**Hand-over note: cordless robotic pool cleaner**

I visited a pool-accessory firm that supplies a large maker of pool kits. Its customer reopens prices every autumn. They want a battery robot that vacuums flat pool floors on its own, with no cable or hose, for owners who find a manual vacuum too much work.

Volume is 40,000 a year. The price aim is €45 ex works, with 3% off each following year, so anything that adds a drive or a special part will be questioned.

What they need:
- Clean a 10 × 6 m floor on one charge, with falls of up to 8 degrees. The rating is 23 W for 70 minutes.
- Work at 2.5 m depth, IP68, in chlorinated water at 10 to 35 °C.
- Hold 1.5 litres of debris and keep back sand of 0.3 mm. The owner empties it without tools.
- Fit a space of 400 × 420 × 190 mm in the kit's packing layer, and weigh no more than 3.5 kg dry.
- Sink when dropped in, settle the right way up and stay down while working.
- Lift out by one hand while still full. Allow 70 N in all, of which 40 N is water and dirt.
- Keep a 12 mm test finger away from moving blades.
- Stop by itself if it is left running out of water.

It must take their present charger, 12.6 V and 1 A. That plug needs a keyed recess 17 × 9 mm and 8 mm deep, with two 3 mm pins at 8 mm centres.

We have our own moulding shop, presses and toolroom, and regular suppliers for castings, machining, tube, rubber, sheet metal, electronics, batteries, plating and packaging.

---

**What the water and the owner ask**

At 2.5 m the outside pressure is 0.25 bar. On a 130 × 100 mm lid that is 0.025 × 13,000 = 325 N, so the dry space should be small and stiff. Out of the water, 30 N of cleaner and 40 N of contents hang on one handle. Under water the cleaner must be heavy enough to stay down, yet light enough to climb an 8 degree fall.

The charger fixes the battery: 12.6 V suits three lithium cells in series. With 2.6 Ah they hold 11.1 × 2.6 = 28.9 Wh, which gives 75 minutes at 23 W.

**Moving without a wheel drive**

The obvious layout is a suction pump and geared wheels. With about 4.6 N left on the floor and a friction of 0.3, wheels pull only 1.4 N. Spending the whole mass allowance on another 0.5 kg of steel adds 4.3 N of weight and brings the pull to 2.7 N. It also needs a gearmotor and gears that run in sandy water.

The pump already throws water out, so I use that jet for thrust. I plan on 92 l/min, or 1.53 l/s. Between its bars the outlet is about 550 mm² under the pump casing's top and 750 mm² at its mouth. The water leaves at 2.0 to 2.8 m/s and pushes with 3.1 to 4.3 N, depending on how far it spreads. The fall takes 4.6 × sin 8° = 0.6 N of it.

To reverse, one pump could feed a diverter, but that needs an actuator. Two pumps taking turns need a second motor, impeller and shaft seal, but all of the same kind as the first. Hinged flaps do the valve work: the jet opens one outlet and suction shuts the other. This choice serves the price most.

**Pump and motor**

The duty is high flow at about 0.05 bar. A 45 mm centrifugal wheel at 4,200 rpm has a tip speed of 9.9 m/s and makes roughly 0.5 bar. At this flow that is 75 W of water power, far beyond the rating. A three-blade propeller of 43 mm suits the duty. It runs in a 44.6 mm throat, with 0.8 mm at the tip.

I allow 34 mN m, which at 4,200 rpm is 15 W at the shaft, inside the 23 W drawn and the motor's 25 W. There is no reducer. The motor's own bearings carry the impeller on a 4 mm shaft, and a greased two-lip seal sits in the box lid.

**Steering by hand**

A steering servo would need another actuator and another seal. Instead each end wheel sits in a fork that the owner turns in 3 degree clicks, up to 15 degrees each way. The end wheels stand 0.8 mm higher than the side wheels, so the jet tips the cleaner on to the leading one and only that fork steers the run. One click gives a radius of 161 / tan 3° = 3.1 m. With the other fork straight, it goes out on an arc and returns on a line, so each crossing is new.

**Dirt below, dry box in the middle**

A filter in the top would draw debris past the impeller. I put the screen below the pumps and let dirt collect in a tray beneath it. Around the central well the tray has 2.3 litres, and about 1.8 remain after the inlets and the wheel and ballast pockets. The gauze has 0.2 mm openings.

Two slots of 160 × 18 mm take in water at 0.27 m/s, slower than narrower ones would but well above the 0.04 m/s or so at which 0.3 mm sand settles. Flaps over the slots fall shut when the pump stops. Two drains under the tray let the water out as it is lifted.

**Staying down and landing upright**

The sealed box displaces about 1.1 litres, or 11 N. Two steel bars of 84 × 20 × 25 mm weigh 330 g each and supply 5.6 N under water. Without them it would float. They lie low in the tray, 6 mm off centre against the battery. Sawn bar is the cheapest dense material here, and welded covers keep it dry.

At a wall the jet pushes about 138 mm above the floor and the rim touches at 53 mm, so the tipping moment is at most 4.3 × 85 = 366 N mm. The weight holds with 4.6 × 161 = 741 N mm.

**Keeping 2.5 m of water out**

The box has 3 mm ABS walls. Treated as a flat plate about 90 mm across, its floor sees 0.44 × 0.025 × 90² / 3² = 10 MPa, against about 40 for ABS. At the edge of the 12 mm button hole that about doubles; creep there has to be worked out, and the floor ribbed if it is too much. A 3 mm silicone cord in a 2.2 mm groove is squeezed by 27%, under fourteen screws. The charging pins and water contacts pass through the floor on O-rings squeezed by 23%.

A steel plate under the lid holds both motors. All wires stay in the box except those of the lamps, whose lead is potted through the lid and ends in a sealed plug. No wire crosses to the tray, so the top lifts off freely.

**Carrying it full**

Each handle has two screws with 4.7 mm of full thread in the plastic. At 35 N each, the shear is 35 / (π × 2.9 × 4.7) = 0.8 MPa. The handle is two moulded shells, because one hollow piece would need gas-assisted moulding. The lower shell is pressed into its lap by the fingers, so the cement carries no load.

Four acetal buckles hold the tray. Its own 14 N and the 40 N inside make 54 N. If two buckles took it all, each hook, about 1.4 mm thick at its root, would see 6 × 27 × 6.3 / (22 × 1.4²) = 24 MPa, which acetal stands briefly. A jerk in lifting can double that to 48 MPa, and the 0.4 mm radius in the hook's inner corner raises it by about 1.4, to 67 MPa. That is over acetal's yield of about 65, at which a full tray could drop on a foot, so the hook needs a thicker root and a larger radius.

**Making 40,000 a year**

At this volume the plastic pieces are moulded, mostly in walls of 2 to 3 mm. The large shells are ABS, drawn straight up and down, with drafted bosses and ribs. Of these, only the turret needs slides. Wheels, forks, axle pins and buckles are acetal, which runs wet without grease and springs well. The filter frame is polypropylene, moulded over its gauze.

Nose and tail share the same flaps, forks, brushes and ballast covers, which halves those tools. The motor plate is stamped and the charging pins are headed.

**Assembly and service**

The box is filled first: pins, contacts, button, battery, board. The lid brings the motors and seals, and its leads are long enough to plug in while it is held aside. Impellers go on outside. Handles, pump casing and turret go on the dome, then the drive unit is screwed up into it from below, followed by the lamps. The tray takes its wheels, flaps, brushes and filter.

The owner opens four buckles and lifts out the filter. To clear hair from an impeller, the lamp plug and four screws free the drive unit. A new battery means opening the fourteen-screw lid and testing the seal again; I accept that for a cheap, small box.

**Check against the brief**

- 10 × 6 m floor: missed by estimate. At an estimated 18 m/min the slots pass over 18 × 0.16 × 70 = 202 m², but tracks overlap. Slots of 120 mm would pass over 151 m² and sweep about 85%. If the tracks fall at random, the 15% left shrinks to 0.15^(202 / 151) = 8%, so I expect about 92% swept; to be tested. A trial has to show how much more capacity the cells need to clear the last strips, and at what cost; the model has the 2.6 Ah pack.
- 8 degree falls: to be tested; 0.6 N of about 3.1 N.
- 23 W for 70 minutes: not shown. A new pack gives 75 minutes at its rated capacity, but less at 2.1 A in 10 °C water. A pack that has lost 7% falls below it. Larger cells are needed, sized for cold and age.
- 2.5 m and IP68: wall stress is low except at the button hole; sealing to be tested. Shaft seals wear, and the ABS creeps under the cord; the seals' life and the squeeze that remains must be settled before release.
- Chlorinated water, 10 to 35 °C: to be tested. Chlorine slowly attacks acetal; if the strained buckles crack, they need another plastic. How warm the cells get from the 8 W lost in the box has to be worked out.
- Debris: met, about 1.8 litres. Sand: met by the 0.2 mm gauze.
- Emptying without tools: met.
- Space: met, 340 × 370 × 162 mm, or 167 mm high with an outlet flap fully open.
- Mass: 3.0 kg by estimate; to be weighed.
- Sinking and staying down: expected, on a small 4.6 N that rests on an estimated mass. Half a litre of trapped air would cancel it, so it must be weighed under water and given more ballast if it falls short. Landing upright is to be tested.
- 70 N lift: missed in a jerk, by the sum above; the handle screws are lightly loaded, and the buckle hooks are the weak point. To be tested once they are thickened.
- 12 mm finger: met; gaps between the outlet bars are under 9 mm. Nothing senses that the tray is off, and the 12 mm between box lid and dome would then just let a finger in under the blades. Fourteen bars moulded on the lid round each impeller intake, also under 9 mm apart, keep it out. They fill about a sixth of the way in; their cost in flow has to be tested.
- Stopping in air: two contacts sense water; to be tested.
- Charger: pins as given, but the keyed recess is 17 × 9 mm only at its mouth. Draft narrows it to 16.4 × 8.4 mm at the roof, so it must be opened up or matched to their plug.
- Price: not costed; €45 and the yearly 3% off stay open until parts, tools and assembly are priced. Jet drive, hand-set steering, shared end pieces and sawn ballast serve it.

One more trade-off: a wall is felt only as a knock by the board's accelerometer. A soft touch may be missed, so the controller also ends each run after 45 s; the floor's diagonal of 11.7 m takes 39 s.

design.py (build123d, millimetres) builds the pieces and their assembly, and ends with product, the parts list, where each made piece names the folder of its shop programs. Its other words: bodies: what moves as one, the first standing still; joins: how the copies of a body hold; joints: a tree, each at 0 in the pose drawn; after: joints that move first; holds_by: the pair that keeps a setting, or hand, or load; stops: copies that meet at the end of a range; followers: pushed along until they touch; rolls: how it runs on the floor; cables: drawn only; order: each copy with the way it comes from, and how far; show: about six seconds of the product at work; comes_out: pulls right out; along: threaded on before the wire is fixed; limbs: a latch, tab or flap that bends as part of its piece; carries: the load of its use; yearly: how many are made in a year; spec: the ratings, loads, sizes and flows of such a product; drives: what moves each axis. Part 1 of 3:

FILE: design.py
"""Cordless robotic pool cleaner: two upright pumps take turns, and the jet of one pushes it along on four free wheels."""

import functools
import math

from build123d import *


# ---------------------------------------------------------------- common sizes
WALL = 2.5
DRAFT = 1.0
RIB_DRAFT = 0.6
RIB = 1.5
ROOT_R = 0.75  # at the roots of ribs and bosses; an inside corner between two walls has half the wall
BOSS_D, PILOT_D, CLEAR_D, HEAD_ROOM_D = 6.6, 2.3, 3.3, 6.6  # for ISO 7049 tapping screws of 2.9
SCREW_L = 9.5
PIVOT_D, PIVOT_PLAY, PIVOT_NIP = 3.0, 0.2, 0.3  # moulded pins; the mouth of a cradle is narrower by the nip
GATE_RELIEF, GATE_RELIEF_DEPTH = (7, 9), 0.6  # a pocket under a neighbour's gate
SIDES = (1, -1)
ENDS = (0, 180)  # what the nose has, the tail has too, turned about z

# ---------------------------------------------------------------- dome
HALF_WIDTH, HALF_LENGTH, FLANK_CENTRE = 170, 185, 24  # an oval of four arcs
RIM_Z, SKIRT_Z, DECK_Z, SKIRT_LEAN = 53, 65.5, 117.5, 10
SKIRT_BLEND, BAND_BLEND = 3, 8  # the band's crest and the scoops' rims are left unblended
DECK_R, SEAT_R, CROWN = 77, 77.5, 2
DOME_WALL, BAND_WALL = 3, 3
PANEL_HALF, PANEL_END, PANEL_STEP, PANEL_BEVEL = 75.5, (60.5, 170), 1, 0.9
BAND_CENTRE, BAND_R, BAND_LEAN = 144, 278, 35  # the cone that gives the raised band its edge
WING_R, WING_Z, WING_CROWN = 129, 101, 0.5
TONGUE = [(51.5, 45), (49.8, 62), (46, 87), (40, 112), (34, 131), (24.5, 149), (12, 163.5), (0, 168.5)]
TONGUE_FLOOR = [(46, 45), (44.3, 62), (40.5, 87), (34.5, 111), (28.5, 128.5), (19.5, 145), (9.5, 156.5), (0, 160)]
TONGUE_DEPTH = 1.8
LAMP_SQUARE = (10, 7, 164)  # width, length, distance from the middle
LAMP_SLIVER = [(7.6, -159), (14.6, -153.3), (20.4, -145.2), (22.9, -147), (17.6, -156.6), (7.6, -166)]
SCOOP_U, SCOOP_R, SCOOP_LEAN, LEDGE_Z = -2, 15, 10, 56
BEAD_U, BEAD_W, BEAD_H = -5.8, 3.6, 1.3
SEAT_RING_R, THROAT_TOP_Z, THROAT_WALL, THROAT_BELL = 73.1, 127, 1.8, 1.5
VENT_R, VENT_ANGLES, VENT_D, VENT_SLOT = 56, (40, 220), 5, 3  # water in and air out of the turret, so that it sinks
TOWER_R, TOWER_ANGLES, TOWER_D, TOWER_WALL = 55, (22, 58, 202, 238), 10.6, 1.7
KEEPERS, KEEPER_L, KEEPER_T = 12, 7, 1.2  # ribs that hold the filter's rim down on its seal

# ---------------------------------------------------------------- handles
HANDLE_X, HANDLE_Z, HANDLE_SPAN = 105.5, 142, 80
HANDLE_TUCK, HANDLE_FALL = (11, 8.5), (33.5, 24.5)  # square and fourth-power terms of the arch
HANDLE_R, HANDLE_SWELL, HANDLE_WALL, HANDLE_LAP = 8.6, 1.2, 2.3, 1.2
HANDLE_SCREW, HANDLE_PAD_Z, HANDLE_PAD_D, HANDLE_HOLE = (91, 72), 102, 10.2, 10
CEMENT_GAP = 0.05  # in the lap between the two shells
HANDLE_VENT, HANDLE_DRAIN, HANDLE_DRAIN_D = (6, 0.8), (86.5, 79), 3  # it floods through the dome under its feet, and its air leaves by a notch in the seam

# ---------------------------------------------------------------- turret and outlet flaps
TOP_Z, TOP_R, DISH_R, DISH_DEPTH = 161.5, 59.5, 50, 4
SHOULDER_R, SHOULDER_Z, FOOT_BEAD_R, FOOT_BEAD_H = 69, 154.5, 75.2, 4
ROOM_FOOT_R, ROOM_R, ROOM_Z = 73.5, 66.8, 153
FRAME_HALF, FRAME_Z, FRAME_ROOF_Y, FRAME_BEVEL, FRAME_CORNER, FRAME_BLEND, CHEEK_PROUD = 18.2, 123, 66.5, 1.3, 2, 1, 2.9
OUTLET_Y, OUTLET_Z, OUTLET_TILT, OUTLET_SWING = 72.6, 158.2, 14, 90  # the flap's hinge
OUTLET_HALF, OUTLET_L, OUTLET_T, OUTLET_PIN_D, OUTLET_BACK = 15.4, 33.2, 2, 2.6, 1.4
RECESS_HALF = OUTLET_HALF + 0.3
JAW_SLIT_W, JAW_SLIT_DEPTH = 1.2, 4.5  # under each cradle, so that its front jaw springs over the flap's pin
KNUCKLE_X, KNUCKLE_W, KNUCKLE_H = 11.3, 5, 3.6
TAB_W, TAB_T, TAB_H, TAB_DOWN, TAB_EDGE = 11, 3.2, 2.2, 4.4, 0.9
DUCT_HALF, DUCT_LOW_Z, DUCT_HIGH_Z, BAFFLE_Y = 14.4, 126.8, 157.2, 57
GUARD_X, GUARD_T, BAR_ROOT_R = 5, 2.1, 1  # two bars in each outlet keep fingers from the impeller

# ---------------------------------------------------------------- pumps
PUMP = (25, -24)
VOLUTE = [(225, 24.3), (270, 24.9), (315, 25.5), (360, 26.2), (405, 27), (450, 28), (495, 29.5)]  # angle, radius
CASING_Z, CASING_T, CASING_WALL, CASING_PLAY = 149, 2, 2.5, 0.3
IMPELLER_R, IMPELLER_Z, TIP_GAP = 21.5, 115.5, 0.8  # a propeller for about 92 l/min and 3.4 N of thrust at 4200 rpm and 34 mN m
BLADES, BLADE_PITCH, BLADE_WRAP, BLADE_LOW_Z = 3, 29, 85, 2.5
BLADE_T, BLADE_EDGE, BLADE_CORNER = 2, 0.8, 4
HUB_D, HUB_FLOOR = 11, 2
MOTOR_Z, MOTOR_D, MOTOR_L, MOTOR_CAP, MOTOR_TAB, MOTOR_TAB_X = 94.8, 35.8, 50, 7, 4, 11.8  # 545 can
MOTOR_BOSS_D, MOTOR_BOSS_H, MOTOR_SCREW_X, MOTOR_SCREW_L = 13, 4.5, 12.5, 5
SHAFT_D, SHAFT_L, SHAFT_FLAT, SHAFT_FLAT_L, SHAFT_SCREW_L = 4, 32, 1.5, 13, 6  # to order, in place of the stock 3.175, for the seal and the tapped end
SHAFT_LEAD, SHAFT_TIP_D = 20, 3.1  # the tip and the end of the flat are ramps at this angle, polished, so that they spare the seal's lips
SEAL_D, SEAL_W, SEAL_Z, SEAL_OVERSIZE = 10, 4, 101, 0.25
PLATE_SIZE, PLATE_T, PLATE_SCREWS = (112, 82, 8), 2, [(22, 28), (-22, -28), (46, -5), (-46, 5)]

# ---------------------------------------------------------------- sealed box
BOX_SIZE, BOX_BOTTOM_Z, BOX_TOP_Z, BOX_WALL, BOX_DRAFT = (130, 100, 14), 13.5, 99.5, 3, 1.5
FLANGE_W, FLANGE_T = 5.3, 4
RUNNER_X, RUNNER_L, RUNNER_T = 53.4, 60, 2  # the top stands on two runners when it is set down, clear of its button and water contacts
STUB_D = 5  # the sprue is cut off level with them
CORD_D, GROOVE_OUT, GROOVE_W, GROOVE_DEPTH = 3, 1.4, 4, 2.2
LID_T, LID_LIP, LID_RIB_H, EAR_PILOT_H = 3, 3, 4, 2.5
LID_SCREW_OUT, LID_SCREW_XS, LID_SCREW_YS = 7.6, (-34, 0, 34), (-17, 17)  # along the sides, and one at each corner
BOX_EAR, EAR_W = (76, 36), 10
LEAD_AT, LEAD_D, LEAD_CUP_D, LEAD_CUP_H = (-4, -30), 3, 6, 10
INTAKE_BARS, INTAKE_R, INTAKE_BAR_T, INTAKE_TURN = 14, (23.5, 27), 2, -3  # round each impeller's intake, against fingers when the tray is off; turned to pass the lamps' lead
BATTERY_X, BATTERY_SIZE, CELL_D = -29, (56, 70, 19), 18.4  # three 18650 cells
STRAP_X, STRAP_W, STRAP_T, STRAP_SCREW_Y, STRAP_FOOT_Z = -25, 12, 2, 41, 26
PAD_T, PAD_FITTED = 3, 2.1
BOARD_AT, BOARD_SIZE, BOARD_T, BOARD_Z = (30, 10), (54, 64, 5), 1.6, 26
BOARD_HOLES = [(s * 22, t * 27) for s in SIDES for t in SIDES]
JST = {"XH": (2.5, 5.75, 7, 9.8), "PH": (2, 4.5, 6, 8)}  # pitch; the socket's width and height; height with its plug
# Series, pins, x and y on the board, angle. No lead fits another's socket, but for the two motors', which are alike and may change places.
SOCKETS = {"battery": ("XH", 3, -22.5, 4, 90), "charge": ("PH", 2, 22, -15.5, 90), "water": ("PH", 3, 22, -5.5, 90),
           "front motor": ("XH", 2, 22, 4.5, 90), "rear motor": ("XH", 2, 22, 14.5, 90), "lamps": ("XH", 4, 0, 27, 0)}
SMALL_WIRE_D = 1.4  # 24 AWG, for the PH plugs
BUTTON_AT, BUTTON_HOLE_D, BOOT_D, BOOT_T, BOOT_FITTED, BOOT_LOW_Z, COLLAR_H = (24, -4), 12, 18, 1.5, 1.2, 12, 4
BOOT_GAP = 0.7  # short of the switch, so that neither the depth nor the bulging floor presses it
SWITCH_W, SWITCH_H, SWITCH_BODY_H, SWITCH_BUTTON_D, SWITCH_TRAVEL, SWITCH_PEG_Y, SWITCH_HOLE_D = 12, 4.3, 3.5, 6.8, 0.3, 4.5, 2
PORT_AT, PORT_SIZE, PORT_DEPTH, PORT_PITCH = (29, -32), (17, 9), 8, 8
PORT_BEAD, PORT_BEAD_Z, PORT_BOSS_H = 0.5, 3, 2
CHARGE_PIN_D, CHARGE_PIN_OUT, CHARGE_PIN_IN, CHARGE_COLLAR = 3, 5, 9.5, (6.4, 1)
CHARGE_THREAD_L, CHARGE_PITCH = 6.5, 0.5  # its inner end is M3
NUT_AF, NUT_H = 5.5, 1.5
TAG_RING_D, TAG_HOLE_D, TAG_T, TAG_L, TAG_W, TAG_EYE_D, TAG_ANGLES = 5.5, 3.2, 0.3, 10.5, 3, 1.4, (-35, -150)
ORING_CORD, GLAND_D, GLAND_DEPTH, GLAND_BOSS_D = 1.5, 5.3, 2, 7.6  # an O-ring round each pin and contact, squeezed by 23 %
CONTACTS, CONTACT_D, CONTACT_L, CONTACT_HEAD = [(10, -33), (48, -33)], 3, 11, (6.4, 1.5)
SLEEVE_D, SLEEVE_L, SLEEVE_GRIP, SLEEVE_NIP = 3.8, 7, 3.5, 0.2
STUD_PLAY = 0.1

# ---------------------------------------------------------------- lamps
LAMP_CASE = [(26, -140, 4), (26, -152, 6), (13, -171, 6), (-13, -171, 6), (-26, -152, 6), (-26, -140, 4)]
LAMP_LOW_Z, LAMP_LEDGE_Z, LAMP_WALL, LAMP_BOARD_T = 61, 66, 1.6, 1
LAMP_SCREW = (31, -147)
LAMP_LEDS, LAMP_PADS_Y = [(-14, -154), (0, -163), (14, -154)], -146
SPOUT_W, SPOUT_Y, SPOUT_TOP_Z, CORE_NOTCH_W = 15, -124, 73, 5  # a chamber behind the tub, in which the lead's socket is potted
INLINE_D, INLINE_SHANK_D, INLINE_SHANK_L, INLINE_FLANGE_T, INLINE_NOSE, INLINE_PLUG_L = 9, 7, 9, 2, (5.5, 7), 22  # the sealed socket and its plug

# ---------------------------------------------------------------- tray
TRAY_WALL, FLOOR_Z, BOWL_R, BOWL_LEAN, BOWL_EDGE = 3, 10, 143, 10, 6
BLACK_RIM_Z, BLACK_RIM_LEAN, TRAY_LIP = 44.5, 3, 2.5
CEILING_R = 1.2  # under the flange; it ends short of the steering notches
FILTER_Z, FILTER_R, FILTER_T, FILTER_BAND, FILTER_RIB_H, MESH_T = 57.5, 151.5, 3, 13, 8, 0.3
FILTER_SPOKES, SPOKE_W = (0, 28, 58, 122, 152, 180, 208, 238, 302, 332), 9
FILTER_PLAY, FILTER_EDGE_T = 1, 2  # a collar stands round the box, and a rib under the rim; each presses into a strip of foam
FILTER_SKIRT_H, FILTER_SKIRT_PLAY = 3, 0.4  # a skirt over the well's wall sets the opening under the box
FOAM_W, FOAM_T, FOAM_FITTED = 4, 3, 2
WELL_SIZE, WELL_WALL, WELL_OPENING = (129, 99, 13), 2.8, (112, 82, 8)
BAY_HALF, END_BAY_Y, SIDE_BAY_X = 26, 132, 93
SLOT_Y, SLOT_SIZE, SLOT_TOP_Z, SLOT_FLARE = 85, (160, 18, 3), 22, 6
INLET_Y, INLET_HALF, INLET_L, INLET_T, INLET_SWING = 100, 83, 27, 1.8, 60
INLET_TAIL_X, INLET_TAIL, INLET_STOP_T, INLET_STOP_Z = 58, (6, 8), 2, 20.5  # the open flap's tails lie flat on two sloping stops
CRADLE_T = 3
BRUSH_Y, BRUSH_L, BRUSH_SPINE, BRUSH_PEGS, RUBBER_PEG_D = 63, 150, (8, 2.5), (-60, 0, 60), 4
BRUSH_TEETH, BRUSH_T, BRUSH_SLIT, BRUSH_PRESS = 30, 0.8, 1.6, 0.4  # the teeth are drawn free, so far into the floor, which bends them with about 0.6 N a strip
BALLAST_AT, BALLAST_SIZE, BALLAST_PLAY = (6, 117.5), (84, 20, 25), 0.3  # it leaves about 5 N on the wheels under water, and lies off centre to balance the battery
POCKET_R = 0.7  # under its roof; it clears the bar's sawn corners
COVER_T, COVER_LAP, COVER_PLAY, CRUSH_H = 2, 1.2, 0.1, 0.5  # each bar is sealed in a pocket of the floor, under two crush ribs
DRAIN_AT, DRAIN_D, DRAIN_HOLES, DRAIN_HOLE_D, DRAIN_HOLE_R = (100, -62), 30, 6, 6.5, 9  # screened; the pump's suction shuts its valve
VALVE_T, GAUZE_LAP, GAUZE_HOLE_D = 1, 2, 6.5

# ---------------------------------------------------------------- buckles: u runs outward from the rim, v along it
BUCKLE_ANGLE, BUCKLE_W, BUCKLE_T, BUCKLE_GAP, BUCKLE_TOP_Z = 43.6, 22, 3, 0.5, 69
BUCKLE_U, BUCKLE_Z, BUCKLE_HUB_R, BUCKLE_HEEL, BUCKLE_SWING = -5.6, 40.5, 2.4, 6, 90
BUCKLE_PIN_D, BUCKLE_PIN_L, KNURL_D, KNURL_L = 2.5, 28, 2.52, 2.5  # the knurl is a plain band at the depth that it bites
HOOK_T, HOOK_BARB, HOOK_TIP_U, HOOK_LIFT = 1.1, 0.8, -10.2, 5
LUG_T, LUG_LOW_Z, LUG_HOLE_D = 3, 36.5, 2.5

# ---------------------------------------------------------------- wheels and forks
WHEEL_R, DISC_T, DRUM_R, WHEEL_HALF, WHEEL_BORE, WHEEL_WALL, WHEEL_RIBS = 22.5, 3.8, 13, 12.2, 6.3, 2, 5
END_WHEEL_Y, SIDE_WHEEL_X = 161, 115
ROCK = 0.8  # the end wheels stand higher than the side wheels: the jet tips it on to the leading one, which alone steers that run
FORK_IN, FORK_T, FORK_R, FORK_HALF, BRIDGE_Z, BRIDGE_T = 13.2, 3.5, 12, 13, 46.2, 2.2
AXLE_D, AXLE_HEAD, AXLE_BARB, AXLE_NOSE, AXLE_SLIT, AXLE_FLAT = 6, (9, 2.2), 0.45, 4.5, 2, 2.4
STEM_D, STEM_WALL, STEM_COLLAR_Z, STEM_PLAY, BARB, BARB_H = 12, 1.6, 56, 0.25, 0.6, 3
LEG_Y, LEG_W, LEG_T = 8, 9, 1.3
STEER, CLICK, STOP_PEG_R, PEG_D = 15, 3, 10.5, 4  # one click bends a run to a radius of 3 m
DETENT_R, DETENT_ROOT, DETENT_W, DETENT_TEETH, DETENT_PRELOAD = 26, 9, 6, 3, 0.3
NOTCH_W, NOTCH_L, NOTCH_DEPTH = 1.25, 3.4, 0.75

FLANK_R = HALF_WIDTH + FLANK_CENTRE
NOSE_CENTRE = (FLANK_CENTRE**2 - (FLANK_R - HALF_LENGTH) ** 2) / (2 * (FLANK_R - HALF_LENGTH))
CEILING_Z = RIM_Z - TRAY_WALL
FORK_TOP_Z = CEILING_Z - 0.05
AXLE_END = FORK_IN + FORK_T + 0.15
TRAY_FLOOR_Z = FLOOR_Z + TRAY_WALL
BOX_FLOOR_Z = BOX_BOTTOM_Z + BOX_WALL
LID_TOP_Z = BOX_TOP_Z + LID_T
INLET_Z = SLOT_TOP_Z + PIVOT_D / 2
SHAFT_END = MOTOR_Z + SHAFT_L - IMPELLER_Z
HUB_H = SHAFT_END + HUB_FLOOR
THROAT_R, THROAT_LOW_Z = IMPELLER_R + TIP_GAP, DECK_Z - DOME_WALL + THROAT_BELL
PUMPS = [(s * PUMP[0], s * PUMP[1]) for s in SIDES]
PORT_PINS = [(PORT_AT[0] + s * PORT_PITCH / 2, PORT_AT[1]) for s in SIDES]
PORT_ROOF_Z = BOX_BOTTOM_Z + PORT_DEPTH
PORT_BOSS_Z = PORT_ROOF_Z + WALL + PORT_BOSS_H
GLANDS = [(at, PORT_ROOF_Z) for at in PORT_PINS] + [(at, BOX_BOTTOM_Z) for at in CONTACTS]
FLANGE_Z = BOX_TOP_Z - FLANGE_T
BOX_EARS = [(s * BOX_EAR[0], t * BOX_EAR[1]) for s in SIDES for t in SIDES]
SWITCH_AT = (BUTTON_AT[0] - BOARD_AT[0], BUTTON_AT[1] - BOARD_AT[1])
BOARD_SCREWS = [(BOARD_AT[0] + x, BOARD_AT[1] + y) for x, y in BOARD_HOLES]
HANDLE_SCREWS = [(s * HANDLE_SCREW[0], t * HANDLE_SCREW[1]) for s in SIDES for t in SIDES]
LAMP_SCREWS = [(s * LAMP_SCREW[0], LAMP_SCREW[1]) for s in SIDES]
STRAP_SCREWS = [(STRAP_X, s * STRAP_SCREW_Y) for s in SIDES]
HANDLE_DRAINS = [(s * HANDLE_DRAIN[0], t * HANDLE_DRAIN[1]) for s in SIDES for t in SIDES]
BALLASTS = [(BALLAST_AT[0], -s * BALLAST_AT[1]) for s in SIDES]
BALLAST_Z = FLOOR_Z + COVER_T
POCKET_ROOF_Z = BALLAST_Z + BALLAST_SIZE[2] + CRUSH_H


# ================================================================ outlines and drafted features
def lean(height, angle):
    return height * math.tan(math.radians(angle))


def polar(r, angle, about=(0, 0)):
    return about[0] + r * math.cos(math.radians(angle)), about[1] + r * math.sin(math.radians(angle))


def outline(points):
    """A polygon; a third number rounds that corner."""
    with BuildSketch() as sketch:
        with BuildLine():
            Polyline(*[p[:2] for p in points], close=True)
        make_face()
        for x, y, r in (p for p in points if len(p) > 2):
            fillet(sketch.vertices().sort_by_distance((x, y, 0))[0], r)
    return sketch.face()


def oblong(w, h, r=0, grow=0, at=(0, 0)):
    with BuildSketch() as sketch:
        with Locations(at):
            RectangleRounded(w + 2 * grow, h + 2 * grow, r + grow) if r else Rectangle(w + 2 * grow, h + 2 * grow)
    return sketch.face()


def grown(face, amount):
    return Face(face.outer_wire().offset_2d(amount))


def prism(face, z0, z1, draft=DRAFT):
    """The outline at z0, narrowing toward z1 by the draft."""
    solid = Solid.extrude(Pos(0, 0, z0) * face, (0, 0, z1 - z0))
    walls = [f for f in solid.faces() if abs(f.normal_at().Z) < 0.01]
    return solid.draft(walls, Plane((0, 0, z0), z_dir=(0, 0, z1 - z0)), draft) if draft else solid


def post(at, d, z0, z1, draft=RIB_DRAFT):
    """A boss or core pin, d across at z0, narrowing toward z1 by the draft."""
    h, base = abs(z1 - z0), Plane((*at, z0), x_dir=(1, 0, 0), z_dir=(0, 0, z1 - z0))
    return Solid.make_cone(d / 2, d / 2 - lean(h, draft), h, base) if draft else Solid.make_cylinder(d / 2, h, base)


def pilot(at, z0, z1):
    return post(at, PILOT_D + 0.1, z0, z1, RIB_DRAFT)


def rib(a, b, z0, z1, t=RIB, draft=RIB_DRAFT):
    """A rib from a to b, t thick at its root z0."""
    middle, angle = ((a[0] + b[0]) / 2, (a[1] + b[1]) / 2), math.degrees(math.atan2(b[1] - a[1], b[0] - a[0]))
    return Pos(*middle) * Rot(0, 0, angle) * prism(oblong(math.dist(a, b), t), z0, z1, draft)


def ring(face, t, z0, z1, draft=RIB_DRAFT):
    """A wall round the outline, t thick at its root z0."""
    return prism(grown(face, t), z0, z1, draft) - prism(face, z0, z1, -draft)


def collar(at, d, t, z0, z1, draft=RIB_DRAFT):
    return post(at, d + 2 * t, z0, z1, draft) - post(at, d, z0, z1, -draft)


def turned(section, at=(0, 0)):
    """A section (r, z) revolved about an upright axis."""
    return Pos(*at) * Solid.revolve(Plane.XZ * (section if isinstance(section, Face) else outline(section)), 360, Axis.Z)


def across(face, x0, x1, draft=0):
    """An outline (y, z) drawn out along x."""
    return Plane.YZ * prism(face, x0, x1, draft)


def corners(part, way, least):
    """The edges at which two faces turn inward (way -1) or outward (1) by least degrees or more."""
    sides = {}
    for face in part.faces():
        for edge in face.edges():
            sides.setdefault(edge, []).append((face, edge))
    found = []
    for (face, edge), (other, _) in (pair for pair in sides.values() if len(pair) == 2):
        a, b = face.normal_at(edge @ 0.5), other.normal_at(edge @ 0.5)
        if a.get_angle(b) >= least and way * a.cross(b).dot(edge % 0.5) > 0:
            found.append(edge)
    return found


def inside_corners(part, least=45):
    return corners(part, -1, least)


def outside_corners(part, least=45):
    return corners(part, 1, least)


def between(edges, z0, z1):
    """Those whose middle lies between two heights."""
    return [e for e in edges if z0 - 0.01 < (e @ 0.5).Z < z1 + 0.01]


def lying(edges, z):
    return between(edges, z, z)


def rounded(shape, r, z0, z1, least=45):
    """The shape with its edges between two heights rounded. Cut from a piece, it leaves round inside corners."""
    solid = shape.solid()
    return solid.fillet(r, between(outside_corners(solid, least), z0, z1))


def both_ends(*shapes):
    return [Rot(0, 0, a) * s for a in ENDS for s in shapes]


def gate_reliefs(x, z):
    return both_ends(prism(oblong(*GATE_RELIEF, at=(x, 0)), z, z - GATE_RELIEF_DEPTH, 10))


def keyhole(d, depth):
    """A snap cradle for a pin of d at the origin, open toward +y."""
    mouth = (d - PIVOT_NIP) / 2
    with BuildSketch() as sketch:
        Circle((d + PIVOT_PLAY) / 2)
        add(outline([(mouth, 0), (mouth, d / 2), (mouth + 0.4, depth), (-mouth - 0.4, depth), (-mouth, d / 2), (-mouth, 0)]))
    return sketch.face()


TOWERS = [polar(TOWER_R, a) for a in TOWER_ANGLES]
VENTS = [polar(VENT_R, a) for a in VENT_ANGLES]
CORNER = (BOX_SIZE[0] / 2 - BOX_SIZE[2], BOX_SIZE[1] / 2 - BOX_SIZE[2])  # the centre of the box's rounded corner
LID_LOBES = ([((x, s * CORNER[1]), s * 90) for s in SIDES for x in LID_SCREW_XS] + [((s * CORNER[0], y), 90 - s * 90) for s in SIDES for y in LID_SCREW_YS]
             + [((s * CORNER[0], t * CORNER[1]), t * (90 - s * 45)) for s in SIDES for t in SIDES])  # from where, and which way, each stands out
LID_SCREWS = [polar(BOX_SIZE[2] + LID_SCREW_OUT, angle, about) for about, angle in LID_LOBES]
BUCKLES = [Pos(s * (FLANK_R * math.sin(math.radians(BUCKLE_ANGLE)) - FLANK_CENTRE), t * FLANK_R * math.cos(math.radians(BUCKLE_ANGLE)))
           * Rot(0, 0, t * (90 - s * BUCKLE_ANGLE)) for t in (-1, 1) for s in SIDES]  # x is u, y is v
INLINE = Pos(0, SPOUT_Y, LAMP_LEDGE_Z) * Rot(-90, 0, 0)  # z runs out of the lamps' socket
OUTLET = Pos(0, -OUTLET_Y, OUTLET_Z) * Rot(90 - OUTLET_TILT, 0, 0)  # x along the hinge, y up the flap, z out of it


def along_rim(face, v0, v1, draft=0):
    """An outline (u, z) drawn out along the rim."""
    return Plane.XZ * prism(face, -v0, -v1, draft)


# ================================================================ dome
def oval(inset=0):
    x, y = (FLANK_R - inset) * Vector(FLANK_CENTRE, NOSE_CENTRE).normalized().X - FLANK_CENTRE, (FLANK_R - inset) * Vector(FLANK_CENTRE, NOSE_CENTRE).normalized().Y
    with BuildSketch() as sketch:
        with BuildLine():
            for s in SIDES:
                ThreePointArc((s * x, -s * y), (s * (HALF_WIDTH - inset), 0), (s * x, s * y))
                ThreePointArc((s * x, s * y), (0, s * (HALF_LENGTH - inset)), (-s * x, s * y))
        make_face()
    return sketch.face()


def slope_z(r, r0, z0, r1, crown):
    t = (r - r0) / (r1 - r0)
    return z0 + (SKIRT_Z - z0) * t + 4 * crown * t * (1 - t)


def band_z(r):
    return slope_z(r, DECK_R, DECK_Z, HALF_LENGTH - lean(SKIRT_Z - RIM_Z, SKIRT_LEAN), CROWN)


def wing_z(r):
    return slope_z(r, WING_R, WING_Z, FLANK_R - lean(SKIRT_Z - RIM_Z, SKIRT_LEAN), WING_CROWN)


def mound(height, sink, x=0):
    """All that lies under a crowned slope, lowered by sink."""
    arc = [(r, height(r) - sink) for r in (60, 135, 210)]
    with BuildSketch() as sketch:
        with BuildLine():
            ThreePointArc(*arc)
            Polyline(arc[0], (0, arc[0][1]), (0, 30), (arc[2][0], 30), arc[2])
        make_face()
    return Pos(x, 0) * Rot(0, 0, 8 if x <= 0 else 188) * turned(sketch.face())


def under_band(depth=0):
    """All that lies depth under the band's shoulders, measured square to them."""
    return mound(band_z, PANEL_STEP + depth * 1.12)


def scoop(out):
    r, z, top = SCOOP_R + out, LEDGE_Z - (out > 0) * 6, 90
    return turned([(0, z), (r - lean(LEDGE_Z - z, SCOOP_LEAN), z, 3), (r + lean(top - LEDGE_Z, SCOOP_LEAN), top), (0, top)], (SCOOP_U, 0))


def panel():
    """The raised panel that runs from nose to tail, with a bevel along each edge."""
    sections = []
    for y in range(-192, 193, 12):
        x = PANEL_HALF - (PANEL_HALF - PANEL_END[0]) * (y / PANEL_END[1]) ** 2
        z = band_z(math.hypot(x, y)) - PANEL_STEP / 2
        half = [(x + PANEL_BEVEL, 40), (x + PANEL_BEVEL, z - PANEL_STEP), (x - PANEL_BEVEL, z + PANEL_STEP), (x - PANEL_BEVEL, 140)]
        sections.append(Wire.make_polygon([(a, y, b) for a, b in half + [(-a, b) for a, b in half[::-1]]]))
    return Solid.make_loft(sections)


def tongue():
    """The bevelled recess in the nose."""
    def loop(half, z):
        points = [Vector(x, -y, z(math.hypot(x, y))) for x, y in half + [(-x, y) for x, y in half[-2::-1]]]
        steps = [math.dist(a, b) for a, b in zip(TONGUE, TONGUE[1:])]
        steps += steps[::-1]
        return Wire([Edge.make_spline(points, parameters=[sum(steps[:k]) for k in range(len(points))]), Edge.make_line(points[-1], points[0])])

    funnel = Solid.make_loft([loop(TONGUE_FLOOR, lambda r: RIM_Z), loop(TONGUE_FLOOR, lambda r: band_z(r) - TONGUE_DEPTH - 0.2),
                              loop(TONGUE, lambda r: band_z(r) + 0.2), loop(TONGUE, lambda r: DECK_Z + 20)], ruled=True)
    return funnel - mound(band_z, TONGUE_DEPTH)


def band_edge(s, inset=0.0):
    """All that lies inside the sloping edge of the raised band on that side."""
    return post((-s * BAND_CENTRE, 0), 2 * (BAND_R - inset * 1.1 + lean(SKIRT_Z - 40, BAND_LEAN)), 40, DECK_Z + 10, BAND_LEAN)


def skirted(slope):
    """The skirt up to that slope, with the edge between them blended."""
    with BuildPart() as cap:
        add(prism(oval(), RIM_Z, DECK_Z, SKIRT_LEAN))
        add(slope, mode=Mode.INTERSECT)
        fillet([e for e in cap.edges() if RIM_Z + 1 < e.bounding_box().min.Z and e.bounding_box().max.Z < SKIRT_Z + 15], SKIRT_BLEND)
    return cap.part


def wing(s):
    """All that lies under the wing on that side, which is blended into the skirt."""
    r = FLANK_R - lean(SKIRT_Z - RIM_Z, SKIRT_LEAN)
    arc = [(60, wing_z(60)), (135, wing_z(135)), (r, SKIRT_Z)]
    with BuildSketch() as sketch:
        with BuildLine():
            ThreePointArc(*arc)
            Polyline(arc[0], (0, arc[0][1]), (0, 30), (r + lean(SKIRT_Z - 30, SKIRT_LEAN + 5), 30), arc[2])
        make_face()
        fillet(sketch.vertices().sort_by_distance((r, SKIRT_Z, 0))[0], SKIRT_BLEND + 1)
    return Pos(-s * FLANK_CENTRE, 0) * Rot(0, 0, 90 + s * 90) * turned(sketch.face())


@functools.cache
def dome_body():
    """The dome as one solid."""
    with BuildPart() as body:
        add(skirted(under_band()))
        for s in SIDES:
            add(wing(s) + band_edge(s), mode=Mode.INTERSECT)
        add(panel() & skirted(mound(band_z, 0)))
        add(both_ends(tongue()), mode=Mode.SUBTRACT)
        add(post((0, 0), 2 * SEAT_R, DECK_Z - 5, DECK_Z, DRAFT))
        add([place * scoop(0) for place in BUCKLES], mode=Mode.SUBTRACT)
        # where the band rises from the wings
        fillet([e for e in body.edges() if e.length > HALF_LENGTH and abs((e @ 0.5).Z - wing_z(abs((e @ 0.5).X) + FLANK_CENTRE)) < 0.5], BAND_BLEND)
    return body.part


@functools.cache
def dome_room(inset):
    """The room that lies inset under the dome's skin."""
    with BuildPart() as room:
        add(prism(oval(inset - lean(1, SKIRT_LEAN)), RIM_Z - 1, DECK_Z - inset, SKIRT_LEAN))
        add(under_band(inset * BAND_WALL / DOME_WALL), mode=Mode.INTERSECT)
        for s in SIDES:
            add(mound(wing_z, inset * 1.15, -s * FLANK_CENTRE) + band_edge(s, inset), mode=Mode.INTERSECT)
        add([place * scoop(inset) for place in BUCKLES], mode=Mode.SUBTRACT)
    return room.part


def lenses(grow=0.0):
    a, b, c, d, e, f = LAMP_SLIVER
    with BuildSketch() as sliver:
        with BuildLine():
            ThreePointArc(a, b, c)
            Line(c, d)
            ThreePointArc(d, e, f)
            Line(f, a)
        make_face()
        fillet(sliver.vertices(), 1)
    right = grown(sliver.face(), grow) if grow else sliver.face()
    w, h, y = LAMP_SQUARE
    places = [(oblong(w, h, 1.5, grow, (0, -y)), y), (right, math.hypot(*b))]
    square, right = (prism(face, band_z(r) - 12, band_z(r) + 8, RIB_DRAFT) for face, r in places)
    return [square, right, right.mirror(Plane.YZ)]


def dome_sockets():
    """The hollows of the towers and handle pads, which open downward."""
    return ([post(at, HEAD_ROOM_D, CASING_Z - TOWER_WALL, DECK_Z - 5, -DRAFT) for at in TOWERS]
            + [post(at, HEAD_ROOM_D, HANDLE_PAD_Z - WALL, HANDLE_PAD_Z - 14, -DRAFT) for at in HANDLE_SCREWS])


def make_dome():
    with BuildPart() as dome:
        add(dome_body())
        add([post(at, HANDLE_PAD_D, HANDLE_PAD_Z, HANDLE_PAD_Z - 8, -DRAFT) for at in HANDLE_SCREWS])
        hung = [post(at, BOSS_D, LID_TOP_Z, DECK_Z - 2, -RIB_DRAFT) for at in BOX_EARS]
        hung += [post(at, BOSS_D, LAMP_LEDGE_Z + 2, LAMP_LEDGE_Z + 20, -RIB_DRAFT) for at in LAMP_SCREWS]
        keeper = rib((FILTER_R + 0.5 - KEEPER_L, 0), (FILTER_R + 0.5, 0), FILTER_Z + FILTER_T, DECK_Z - 25, KEEPER_T, -RIB_DRAFT)
        hung += [Rot(0, 0, (k + 0.5) * 360 / KEEPERS) * keeper for k in range(KEEPERS)]
        room = rounded(dome_room(DOME_WALL), DOME_WALL / 2, RIM_Z, DECK_Z, 10)
        add(rounded(room - hung, ROOT_R, RIM_Z, DECK_Z), mode=Mode.SUBTRACT)
        # beads for the buckles' hooks
        bead = outline([(BEAD_U - BEAD_W / 2 - 0.7, LEDGE_Z), (BEAD_U - BEAD_W / 2, LEDGE_Z + BEAD_H, 0.5), (BEAD_U + BEAD_W / 2, LEDGE_Z + BEAD_H, 0.5), (BEAD_U + BEAD_W / 2 + 2, LEDGE_Z)])
        add([place * along_rim(bead, -BUCKLE_W / 2, BUCKLE_W / 2) for place in BUCKLES])
        # the deck: a ring that centres the turret, towers for its screws, a throat for each impeller
        add(collar((0, 0), 2 * (SEAT_RING_R - RIB), RIB, DECK_Z, DECK_Z + 1.5, 10) - prism(oblong(2 * DUCT_HALF + 8, 200), DECK_Z, DECK_Z + 2, 0))
        add([post(at, TOWER_D, CASING_Z, DECK_Z, -DRAFT) for at in TOWERS] + [post(at, 2 * (THROAT_R + THROAT_WALL), DECK_Z, THROAT_TOP_Z) for at in PUMPS])
        fillet([e for e in lying(inside_corners(dome.part), DECK_Z) if math.hypot((e @ 0.5).X, (e @ 0.5).Y) < ROOM_R], ROOT_R)
        add(dome_sockets() + lenses(0.15) + gate_reliefs(DECK_R - 0.3, DECK_Z), mode=Mode.SUBTRACT)
        for at in PUMPS:
            add([post(at, 2 * THROAT_R, THROAT_LOW_Z, THROAT_TOP_Z, -RIB_DRAFT), post(at, 2 * THROAT_R, THROAT_LOW_Z, DECK_Z - DOME_WALL, -45)], mode=Mode.SUBTRACT)
        add([post(at, VENT_D, DECK_Z - DOME_WALL, DECK_Z, 0) for at in VENTS], mode=Mode.SUBTRACT)
        add([post(at, HANDLE_DRAIN_D, HANDLE_PAD_Z - 12, HANDLE_PAD_Z, -RIB_DRAFT) for at in HANDLE_DRAINS], mode=Mode.SUBTRACT)
        add([post(at, CLEAR_D, HANDLE_PAD_Z - 4, CASING_Z, 0) for at in TOWERS + HANDLE_SCREWS], mode=Mode.SUBTRACT)
        add([pilot(at, z, band_z(math.hypot(*at)) - 3.2) for z, places in ((LID_TOP_Z, BOX_EARS), (LAMP_LEDGE_Z + 2, LAMP_SCREWS)) for at in places], mode=Mode.SUBTRACT)
    return dome.part


# ================================================================ handles: hollow without gas-assisted moulding, so each has a cemented seam
def arch(y):
    """Middle (x, z), stretch (wide, high) and radius of the handle, cut across at y."""
    u = y / HANDLE_SPAN
    place = [start - a * u**2 - b * u**4 for start, (a, b) in ((HANDLE_X, HANDLE_TUCK), (HANDLE_Z, HANDLE_FALL))]
    stretch = [math.hypot(1, (2 * a * u + 4 * b * u**3) / HANDLE_SPAN) for a, b in (HANDLE_TUCK, HANDLE_FALL)]
    return place, stretch, HANDLE_R + HANDLE_SWELL * u**2


HANDLE_ROWS = range(-90, 91, 10)


def half_round(y, inset, way, start=0.0):
    """Half of the handle's section, inset from its skin: above (way 1) or below the seam, from start beyond the seam."""
    (x, z), (wide, high), r = arch(y)
    first = math.asin(start / (r - inset))
    angles = [first + (math.pi - 2 * first) * k / 8 for k in range(9)]
    points = [Vector(x + wide * (r - inset) * math.cos(a), y, z + way * high * (r - inset) * math.sin(a)) for a in angles]
    ways = [Vector(-wide * math.sin(a), 0, way * high * math.cos(a)) * (r - inset) * (angles[1] - first) for a in (angles[0], angles[-1])]
    return Edge.make_spline(points, ways, parameters=list(range(9)), scale=False)


def handle_shell(way):
    """The upper (1) or lower shell. The inner half of the lower one's rim stands up into the upper one."""
    sections = []
    for y in HANDLE_ROWS:
        (x, z), (wide, high), r = arch(y)
        rise = HANDLE_LAP + CEMENT_GAP * (way > 0)
        skin, inside = half_round(y, 0, way), half_round(y, HANDLE_WALL, way, rise * (way > 0))
        edges = [skin, inside]
        for end, s in ((0, 1), (1, -1)):
            step = x + s * wide * (r - HANDLE_WALL / 2 + CEMENT_GAP / 2 * way)
            corners = [skin @ end, Vector(step, y, z), Vector(step - s * 0.05, y, z + high * rise)]
            corners += [inside @ end] if way > 0 else [Vector((inside @ end).X + s * 0.05, y, z + high * rise), inside @ end]
            edges += [Edge.make_line(a, b) for a, b in zip(corners, corners[1:])]
        sections.append(Wire(edges))
    return Solid.make_loft(sections)


def handle_core(inset, way):
    """Half of the handle as a solid, inset from its skin."""
    halves = [half_round(y, inset, way) for y in HANDLE_ROWS]
    return Solid.make_loft([Wire([half, Edge.make_line(half @ 1, half @ 0)]) for half in halves])


def make_handle():
    with BuildPart() as handle:
        add(handle_shell(1))
        for at in HANDLE_SCREWS[:2]:
            add(post(at, BOSS_D - 0.6, HANDLE_PAD_Z, HANDLE_PAD_Z + 25, -DRAFT) - (post(at, 12, HANDLE_PAD_Z + 8, HANDLE_PAD_Z + 26, 0) - handle_core(HANDLE_WALL / 2, 1)))
            add(pilot(at, HANDLE_PAD_Z, HANDLE_PAD_Z + HANDLE_HOLE), mode=Mode.SUBTRACT)
        add(under_band(), mode=Mode.SUBTRACT)
    return handle.part


def handle_vent():
    """A notch through the lower shell's rim, at the crown, on the side of the turret."""
    (length, depth), x = HANDLE_VENT, HANDLE_X - HANDLE_R + HANDLE_WALL / 2
    return prism(oblong(2 * HANDLE_WALL, length, at=(x, 0)), HANDLE_Z - depth, HANDLE_Z + 2 * HANDLE_LAP, -5)


def make_handle_liner():
    """It is shut in between the upper shell and the dome, and the fingers press it into its lap: the cement carries no load."""
    with BuildPart() as liner:
        add(handle_shell(-1))
        add([under_band(), handle_vent()], mode=Mode.SUBTRACT)
    return liner.part


# ================================================================ turret, outlet flaps, pump casing, impellers
def dished(points, rim, depth):
    """A section that ends on the axis in a dish."""
    r, z = rim
    sphere = (r * r + depth * depth) / (2 * depth)
    with BuildSketch() as sketch:
        with BuildLine():
            Polyline((0, z - depth), *[p[:2] for p in points], rim)
            RadiusArc(rim, (0, z - depth), sphere)
        make_face()
        for x, y, radius in (p for p in points if len(p) > 2):
            fillet(sketch.vertices().sort_by_distance((x, y, 0))[0], radius)
    return sketch.face()


def turret_room(out=0.0):
    return turned(dished([(0, DECK_Z - 1), (ROOM_FOOT_R + out + 0.2, DECK_Z - 1), (ROOM_R + out, ROOM_Z + out / 2, WALL / 2), (TOP_R - 0.8, TOP_Z - WALL + out, WALL / 2)], (DISH_R, TOP_Z - WALL + out), DISH_DEPTH))


def duct():
    """The way out through the front frame, between the guard bars."""
    mouth = oblong(2 * DUCT_HALF, DUCT_HIGH_Z - DUCT_LOW_Z, 1, at=(0, (DUCT_HIGH_Z + DUCT_LOW_Z) / 2))
    bars = [Plane.XZ * prism(oblong(GUARD_T, TOP_Z - DECK_Z, at=(s * GUARD_X, (TOP_Z + DECK_Z) / 2)), BAFFLE_Y, OUTLET_Y + 14, RIB_DRAFT) for s in SIDES]
    ways = (Plane.XZ * prism(mouth, OUTLET_Y + 12, BAFFLE_Y + 4, DRAFT) - bars).solids()
    return Part([way.fillet(BAR_ROOT_R, [e for e in outside_corners(way) if abs((e % 0.5).Y) > 0.9]) for way in ways]) - turret_room()


def outlet_frame():
    """The front frame, before its roof and front are cut."""
    face = outline([(FRAME_HALF + 0.7, FRAME_Z - 0.3, FRAME_CORNER), (FRAME_HALF, TOP_Z + 2), (-FRAME_HALF, TOP_Z + 2), (-FRAME_HALF - 0.7, FRAME_Z - 0.3, FRAME_CORNER)])
    return Plane.XZ * prism(face, BAFFLE_Y - 4, OUTLET_Y + 15, RIB_DRAFT)


def jaw_slits():
    """A round-bottomed slit down from each cradle of the front frame, through its cheek."""
    half = JAW_SLIT_W / 2
    top, r = half + lean(JAW_SLIT_DEPTH, DRAFT), half - 0.05
    slit = outline([(-top, 0), (-half, -JAW_SLIT_DEPTH, r), (half, -JAW_SLIT_DEPTH, r), (top, 0)])
    return [across(Pos(-OUTLET_Y, OUTLET_Z) * slit, s * RECESS_HALF, s * (FRAME_HALF + 2)) for s in SIDES]


def frame_cuts():
    """What gives the front frame its roof and front, and the recess and cradles for its flap."""
    def front(n, z):
        return -OUTLET_Y - n / math.cos(math.radians(OUTLET_TILT)) - lean(OUTLET_Z - z, OUTLET_TILT), z

    cheek_z, sill_z, far = TOP_Z - FRAME_BEVEL, OUTLET_Z - OUTLET_L + 0.2, -OUTLET_Y - 20
    side = outline([(-DISH_R - 1, TOP_Z), (-FRAME_ROOF_Y, TOP_Z), front(-OUTLET_BACK, cheek_z), (*front(CHEEK_PROUD, cheek_z), 0.6), front(CHEEK_PROUD, FRAME_Z - 1),
                    (far, FRAME_Z - 1), (far, TOP_Z + 3), (-DISH_R - 1, TOP_Z + 3)])
    recess = outline([front(-OUTLET_BACK, TOP_Z + 1), front(-OUTLET_BACK, sill_z), front(8, sill_z - 0.3), front(8, TOP_Z + 1)])
    cradles = [across(Pos(-OUTLET_Y, OUTLET_Z) * keyhole(OUTLET_PIN_D, 3), s * OUTLET_HALF, s * (FRAME_HALF + 2)) for s in SIDES]
    return [across(side, -FRAME_HALF - 3, FRAME_HALF + 3), across(recess, -RECESS_HALF, RECESS_HALF), *cradles, *jaw_slits()]


def baffle(low_z):
    """The wall behind the front outlet, with the blend at its root."""
    roof_z = TOP_Z - WALL
    with BuildPart() as wall:
        add(ring(oblong(2 * DUCT_HALF + 0.2, 30, 1, at=(0, -BAFFLE_Y - 15)), RIB, TOP_Z, low_z + 0.1))
        add(prism(oblong(4 * DUCT_HALF, 40, at=(0, -BAFFLE_Y - 15)), roof_z, TOP_Z, 0))
        fillet(inside_corners(wall.part), ROOT_R)
        add(prism(oblong(VENT_SLOT, 6, at=(0, -BAFFLE_Y)), low_z, TOP_Z + 1, DRAFT), mode=Mode.SUBTRACT)
    return wall.part


def make_turret():
    plate_z = CASING_Z + CASING_T
    with BuildPart() as turret:
        with BuildSketch(Plane.XZ):
            add(dished([(0, DECK_Z), (DECK_R, DECK_Z), (DECK_R - 0.3, DECK_Z + FOOT_BEAD_H - 1.5, 1.5), (FOOT_BEAD_R, DECK_Z + FOOT_BEAD_H),
                        (SHOULDER_R, SHOULDER_Z, 1.5), (TOP_R, TOP_Z, 1.5)], (DISH_R, TOP_Z), DISH_DEPTH))
        revolve(axis=Axis.Z)
        add(both_ends(outlet_frame()))
        fillet([e for e in inside_corners(turret.part) if (e @ 0.5).Z > FRAME_Z - 0.5], FRAME_BLEND)
        for cut in frame_cuts():
            add(both_ends(cut), mode=Mode.SUBTRACT)
        # bosses, and a baffle behind each outlet that closes on the pump casing but for a vent slot
        hung = [post(at, BOSS_D, plate_z, TOP_Z, -RIB_DRAFT) for at in TOWERS]
        add(rounded(turret_room() - hung, ROOT_R, TOP_Z - WALL, TOP_Z - WALL) - both_ends(baffle(plate_z)), mode=Mode.SUBTRACT)
        add(both_ends(duct()), mode=Mode.SUBTRACT)
        add([pilot(at, plate_z, TOP_Z - 2) for at in TOWERS], mode=Mode.SUBTRACT)
    return turret.part

def make_outlet_flap():
    with BuildPart() as flap:
        with BuildSketch(Plane.XY.offset(-OUTLET_BACK)):
            add(outline([(-OUTLET_HALF, 0), (-OUTLET_HALF, -OUTLET_L, 1), (OUTLET_HALF, -OUTLET_L, 1), (OUTLET_HALF, 0)]))
        extrude(amount=OUTLET_T)
        Cylinder(OUTLET_PIN_D / 2, 2 * FRAME_HALF - 0.8, rotation=(0, 90, 0))
        # the knuckles' backs stop the swing against the frame's roof
        for s in SIDES:
            add(across(outline([(OUTLET_BACK, 0), (OUTLET_BACK, KNUCKLE_H, 0.6), (-1.2, KNUCKLE_H, 1), (-2.2, 0)]), s * (KNUCKLE_X - KNUCKLE_W / 2), s * (KNUCKLE_X + KNUCKLE_W / 2)))
        tab = prism(oblong(TAB_W, TAB_T, TAB_T / 2 - 0.1, at=(0, -TAB_DOWN)), OUTLET_T - OUTLET_BACK, OUTLET_T - OUTLET_BACK + TAB_H, 8)
        add(tab.fillet(TAB_EDGE, tab.faces().sort_by(Axis.Z)[-1].edges()))
    return flap.part


def volute(out):
    """The front pump's chamber and its duct, grown by out."""
    spiral = [polar(r + out, a, PUMP) for a, r in VOLUTE]
    left, end = (-DUCT_HALF - out, PUMP[1] - 8), -DECK_R - 5
    tongue_y = PUMP[1] - math.sqrt((VOLUTE[0][1] + 0.3 + out) ** 2 - (PUMP[0] - DUCT_HALF - out) ** 2)
    with BuildSketch() as sketch:
        with BuildLine():
            ThreePointArc((DUCT_HALF + out, tongue_y), spiral[1], spiral[2])
            ThreePointArc(*spiral[2:5])
            last = ThreePointArc(*spiral[4:7])
            TangentArc(spiral[6], left, tangent=last % 1)
            Polyline(left, (left[0], end), (DUCT_HALF + out, end), (DUCT_HALF + out, tongue_y))
        make_face()
    return sketch.face()


def make_pump_casing():
    with BuildPart() as casing:
        add(both_ends(prism(volute(CASING_WALL), CASING_Z, DECK_Z, RIB_DRAFT)))
        add(both_ends(prism(volute(0), CASING_Z, DECK_Z, -RIB_DRAFT)), mode=Mode.SUBTRACT)
        with Locations((0, 0, CASING_Z + CASING_T / 2)):
            Cylinder(DECK_R, CASING_T)
        add(turret_room(-CASING_PLAY), mode=Mode.INTERSECT)
        fillet(inside_corners(casing.part), CASING_T / 2)
        add([collar(at, TOWER_D + 0.4, 1.2, CASING_Z, CASING_Z - 2.5, 3) for at in TOWERS])
        with Locations(*[(*at, CASING_Z + CASING_T) for at in TOWERS]):
            Hole(CLEAR_D / 2, CASING_T)
        with Locations(*[(*at, CASING_Z + CASING_T) for at in VENTS]):
            Hole(VENT_D / 2, CASING_T)
    return casing.part


BLADE_ROWS = range(-10, BLADE_WRAP + 20, 15)


def blade_z(angle):
    """A left-hand helix: turning anticlockwise from above, it lifts the water and swirls it the way the volute grows."""
    return BLADE_LOW_Z + BLADE_PITCH * (BLADE_WRAP - angle) / 360


def radial(angle, reach, z0, z1):
    """An upright section from inside the hub out to reach."""
    return (Rot(0, 0, angle) * (Plane.XZ * outline([(3, z0), (reach, z0), (reach, z1), (3, z1)]))).outer_wire()


def blade():
    halves = [(BLADE_EDGE + (BLADE_T - BLADE_EDGE) * math.sin(math.pi * a / BLADE_WRAP)) / 2 for a in BLADE_ROWS]
    helix = Solid.make_loft([radial(a, IMPELLER_R + 2, blade_z(a) - h, blade_z(a) + h) for a, h in zip(BLADE_ROWS, halves)])
    with BuildSketch() as plan:
        with BuildLine():
            rim = CenterArc((0, 0), IMPELLER_R, 0, BLADE_WRAP)
            Polyline(rim @ 1, (0, 0), rim @ 0)
        make_face()
        fillet(plan.vertices().sort_by_distance((0, 0, 0))[1:], BLADE_CORNER)
    return helix & prism(plan.face(), 0, HUB_H, 0)


def make_impeller():
    vane = blade()
    with BuildPart() as impeller:
        add(post((0, 0), HUB_D, 0, HUB_H))
        with PolarLocations(0, BLADES):
            add(vane)
        with BuildSketch(mode=Mode.PRIVATE) as bore:  # the motor's shaft, with its flat
            Circle(SHAFT_D / 2 + 0.01)
            with Locations((SHAFT_FLAT + 0.01, 0)):
                Rectangle(2, SHAFT_D + 1, align=(Align.MIN, Align.CENTER), mode=Mode.SUBTRACT)
        add(prism(bore.face(), SHAFT_END, 0, -RIB_DRAFT), mode=Mode.SUBTRACT)
        add([post((0, 0), SHAFT_D + 1.1, 0, 0.8, 45), post((0, 0), 2.3, SHAFT_END, HUB_H, 0)], mode=Mode.SUBTRACT)
    return impeller.part


# ================================================================ sealed box
def box_body(inset=0.0):
    return prism(oblong(*BOX_SIZE, -inset), BOX_TOP_Z, BOX_BOTTOM_Z + inset, BOX_DRAFT)


def flange(ears=()):
    with BuildSketch() as sketch:
        add(oblong(*BOX_SIZE, FLANGE_W))
        for about, angle in LID_LOBES:
            with Locations(polar(BOX_SIZE[2] + LID_SCREW_OUT - 2, angle, about)):
                RectangleRounded(BOSS_D + 4.4, BOSS_D + 0.4, 1.8, rotation=angle)
        for x, y in ears:
            with Locations((x - math.copysign(EAR_W / 2, x), y)):
                RectangleRounded(2 * EAR_W, EAR_W, EAR_W / 3)
    return sketch.face()


def port(grow=0.0):
    """The charging port's outline: one square end and one round, so the charger's plug fits one way."""
    w, h = PORT_SIZE[0] / 2 + grow, PORT_SIZE[1] / 2 + grow
    return outline([(-w, -h, 1 + grow), (w, -h, h - 0.3), (w, h, h - 0.3), (-w, h, 1 + grow)])


def port_pocket(out=0.0):
    return Pos(*PORT_AT) * prism(port(out), BOX_BOTTOM_Z - (out > 0), PORT_ROOF_Z + out, 2)


def make_box():
    w, h, r = BOX_SIZE
    floor = BOX_FLOOR_Z
    with BuildPart() as box:
        add(box_body())
        fillet(box.faces().sort_by(Axis.Z)[0].edges(), 3)
        add(prism(flange(), BOX_TOP_Z, FLANGE_Z))
        add([post(at, BOSS_D, FLANGE_Z, BOX_TOP_Z - 8.5) for at in LID_SCREWS])
        add([rib((s * RUNNER_X, -RUNNER_L / 2), (s * RUNNER_X, RUNNER_L / 2), BOX_BOTTOM_Z, FLOOR_Z, RUNNER_T, 3) for s in SIDES] + [post((0, 0), STUB_D, BOX_BOTTOM_Z, FLOOR_Z, 2)])
        add(box_body(BOX_WALL), mode=Mode.SUBTRACT)
        add(ring(oblong(w, h, r, GROOVE_OUT - GROOVE_W / 2), GROOVE_W, BOX_TOP_Z, BOX_TOP_Z - GROOVE_DEPTH, 0), mode=Mode.SUBTRACT)
        # on the floor: bosses, the battery's cradle, the button's collar, the port
        add([post(at, BOSS_D - 0.4, z, floor, -RIB_DRAFT) for z, places in ((BOARD_Z, BOARD_SCREWS), (STRAP_FOOT_Z, STRAP_SCREWS)) for at in places])
        add([rib((x, y), (x, math.copysign(h / 2 - BOX_WALL - 1, y)), floor, STRAP_FOOT_Z - 0.5, 3.4) for x, y in STRAP_SCREWS])
        add(ring(oblong(*BATTERY_SIZE[:2], 1, 0.3, (BATTERY_X, 0)), RIB, floor, floor + 6) & prism(oblong(w, h, r, -BOX_WALL + 1), BOX_TOP_Z, floor, BOX_DRAFT))
        add(collar(BUTTON_AT, BOOT_D + 0.4, 1.8, floor, floor + COLLAR_H))
        add(port_pocket(WALL) & post(PORT_AT, 40, floor - 1, BOARD_Z, 0))
        add([post(at, GLAND_BOSS_D, floor, floor + 4) for at in CONTACTS])
        add(prism(oblong(PORT_PITCH + GLAND_BOSS_D, GLAND_BOSS_D, GLAND_BOSS_D / 2 - 0.3, at=PORT_AT), PORT_ROOF_Z + WALL, PORT_BOSS_Z))
        add([port_pocket(), post(BUTTON_AT, BUTTON_HOLE_D, floor, BOX_BOTTOM_Z, -3)], mode=Mode.SUBTRACT)
        add([post(at, CHARGE_PIN_D + STUD_PLAY, PORT_ROOF_Z, PORT_BOSS_Z, 0) for at in PORT_PINS], mode=Mode.SUBTRACT)
        add([post(at, CONTACT_D + STUD_PLAY, BOX_BOTTOM_Z, BOARD_Z, 0) for at in CONTACTS], mode=Mode.SUBTRACT)
        add([post(at, GLAND_D, z, z + GLAND_DEPTH, 0) for at, z in GLANDS], mode=Mode.SUBTRACT)
        add([pilot(at, BOARD_Z, floor) for at in BOARD_SCREWS + STRAP_SCREWS] + [pilot(at, BOX_TOP_Z, BOX_TOP_Z - 9) for at in LID_SCREWS], mode=Mode.SUBTRACT)
    return box.part


def make_box_lid():
    w, h, r = BOX_SIZE
    plate_z, crest = MOTOR_Z + PLATE_T, LID_TOP_Z + LID_RIB_H
    with BuildPart() as lid:
        with BuildSketch(Plane.XY.offset(BOX_TOP_Z)):
            add(flange(BOX_EARS))
        extrude(amount=LID_T)
        add(ring(oblong(w, h, r, -BOX_WALL - 2.3), 2, BOX_TOP_Z, BOX_TOP_Z - LID_LIP, 5))
        add([rib((x, -h / 2), (x, h / 2), LID_TOP_Z, crest, 1.8) for x in (-46, 8, 46)] + [rib((-w / 2, y), (w / 2, y), LID_TOP_Z, crest, 1.8) for y in (-42, -5, 5, 42)])
        add(both_ends(*[rib(*[polar(r, INTAKE_TURN + k * 360 / INTAKE_BARS, PUMP) for r in INTAKE_R], LID_TOP_Z, DECK_Z - DOME_WALL - 0.5, INTAKE_BAR_T) for k in range(INTAKE_BARS)]))
        for at in PUMPS:  # a seat for the motor's boss below, and for the shaft seal above
            add([post(at, MOTOR_BOSS_D + 4, BOX_TOP_Z, plate_z), post(at, SEAL_D + 5, LID_TOP_Z, SEAL_Z + SEAL_W + 0.6)])
            add([post(at, MOTOR_BOSS_D + 0.15, plate_z, BOX_TOP_Z + 0.1, 0), post(at, SHAFT_D + 1, plate_z, crest, 0), post(at, SEAL_D, SEAL_Z, crest, 0),
                 post(at, SEAL_D + 0.8, SEAL_Z + SEAL_W + 0.6, SEAL_Z + SEAL_W, 35)], mode=Mode.SUBTRACT)
        add([post(at, BOSS_D - 0.4, z0, z1) for at in PLATE_SCREWS for z0, z1 in ((BOX_TOP_Z, plate_z), (LID_TOP_Z, crest + 0.7))])
        add([pilot(at, plate_z, crest - 1.2) for at in PLATE_SCREWS], mode=Mode.SUBTRACT)
        # cups that take the dome's bosses, and so centre the impellers in their throats
        add([collar(at, BOSS_D + 0.2, 1.3, LID_TOP_Z, LID_TOP_Z + EAR_PILOT_H, 5) for at in BOX_EARS])
        add(collar(LEAD_AT, LEAD_CUP_D, RIB, BOX_TOP_Z, BOX_TOP_Z - LEAD_CUP_H, 1))
        with Locations(*[(*at, LID_TOP_Z) for at in LID_SCREWS + BOX_EARS + [LEAD_AT]]):
            Hole(CLEAR_D / 2, LID_T)
    return lid.part


def make_lid_seal():
    path = oblong(*BOX_SIZE, GROOVE_OUT).outer_wire()
    with BuildPart() as seal:
        with BuildSketch(Plane(path @ 0, z_dir=path % 0)):
            Circle(CORD_D / 2)
        sweep(path=path)
    return seal.part


MOTOR_SCREWS = [(x + s * MOTOR_SCREW_X, y) for x, y in PUMPS for s in SIDES]
PLATE_HOLES = [(at, MOTOR_BOSS_D + 0.2) for at in PUMPS] + [(at, 3.4) for at in MOTOR_SCREWS + PLATE_SCREWS] + [(LEAD_AT, LEAD_CUP_D + 4)]
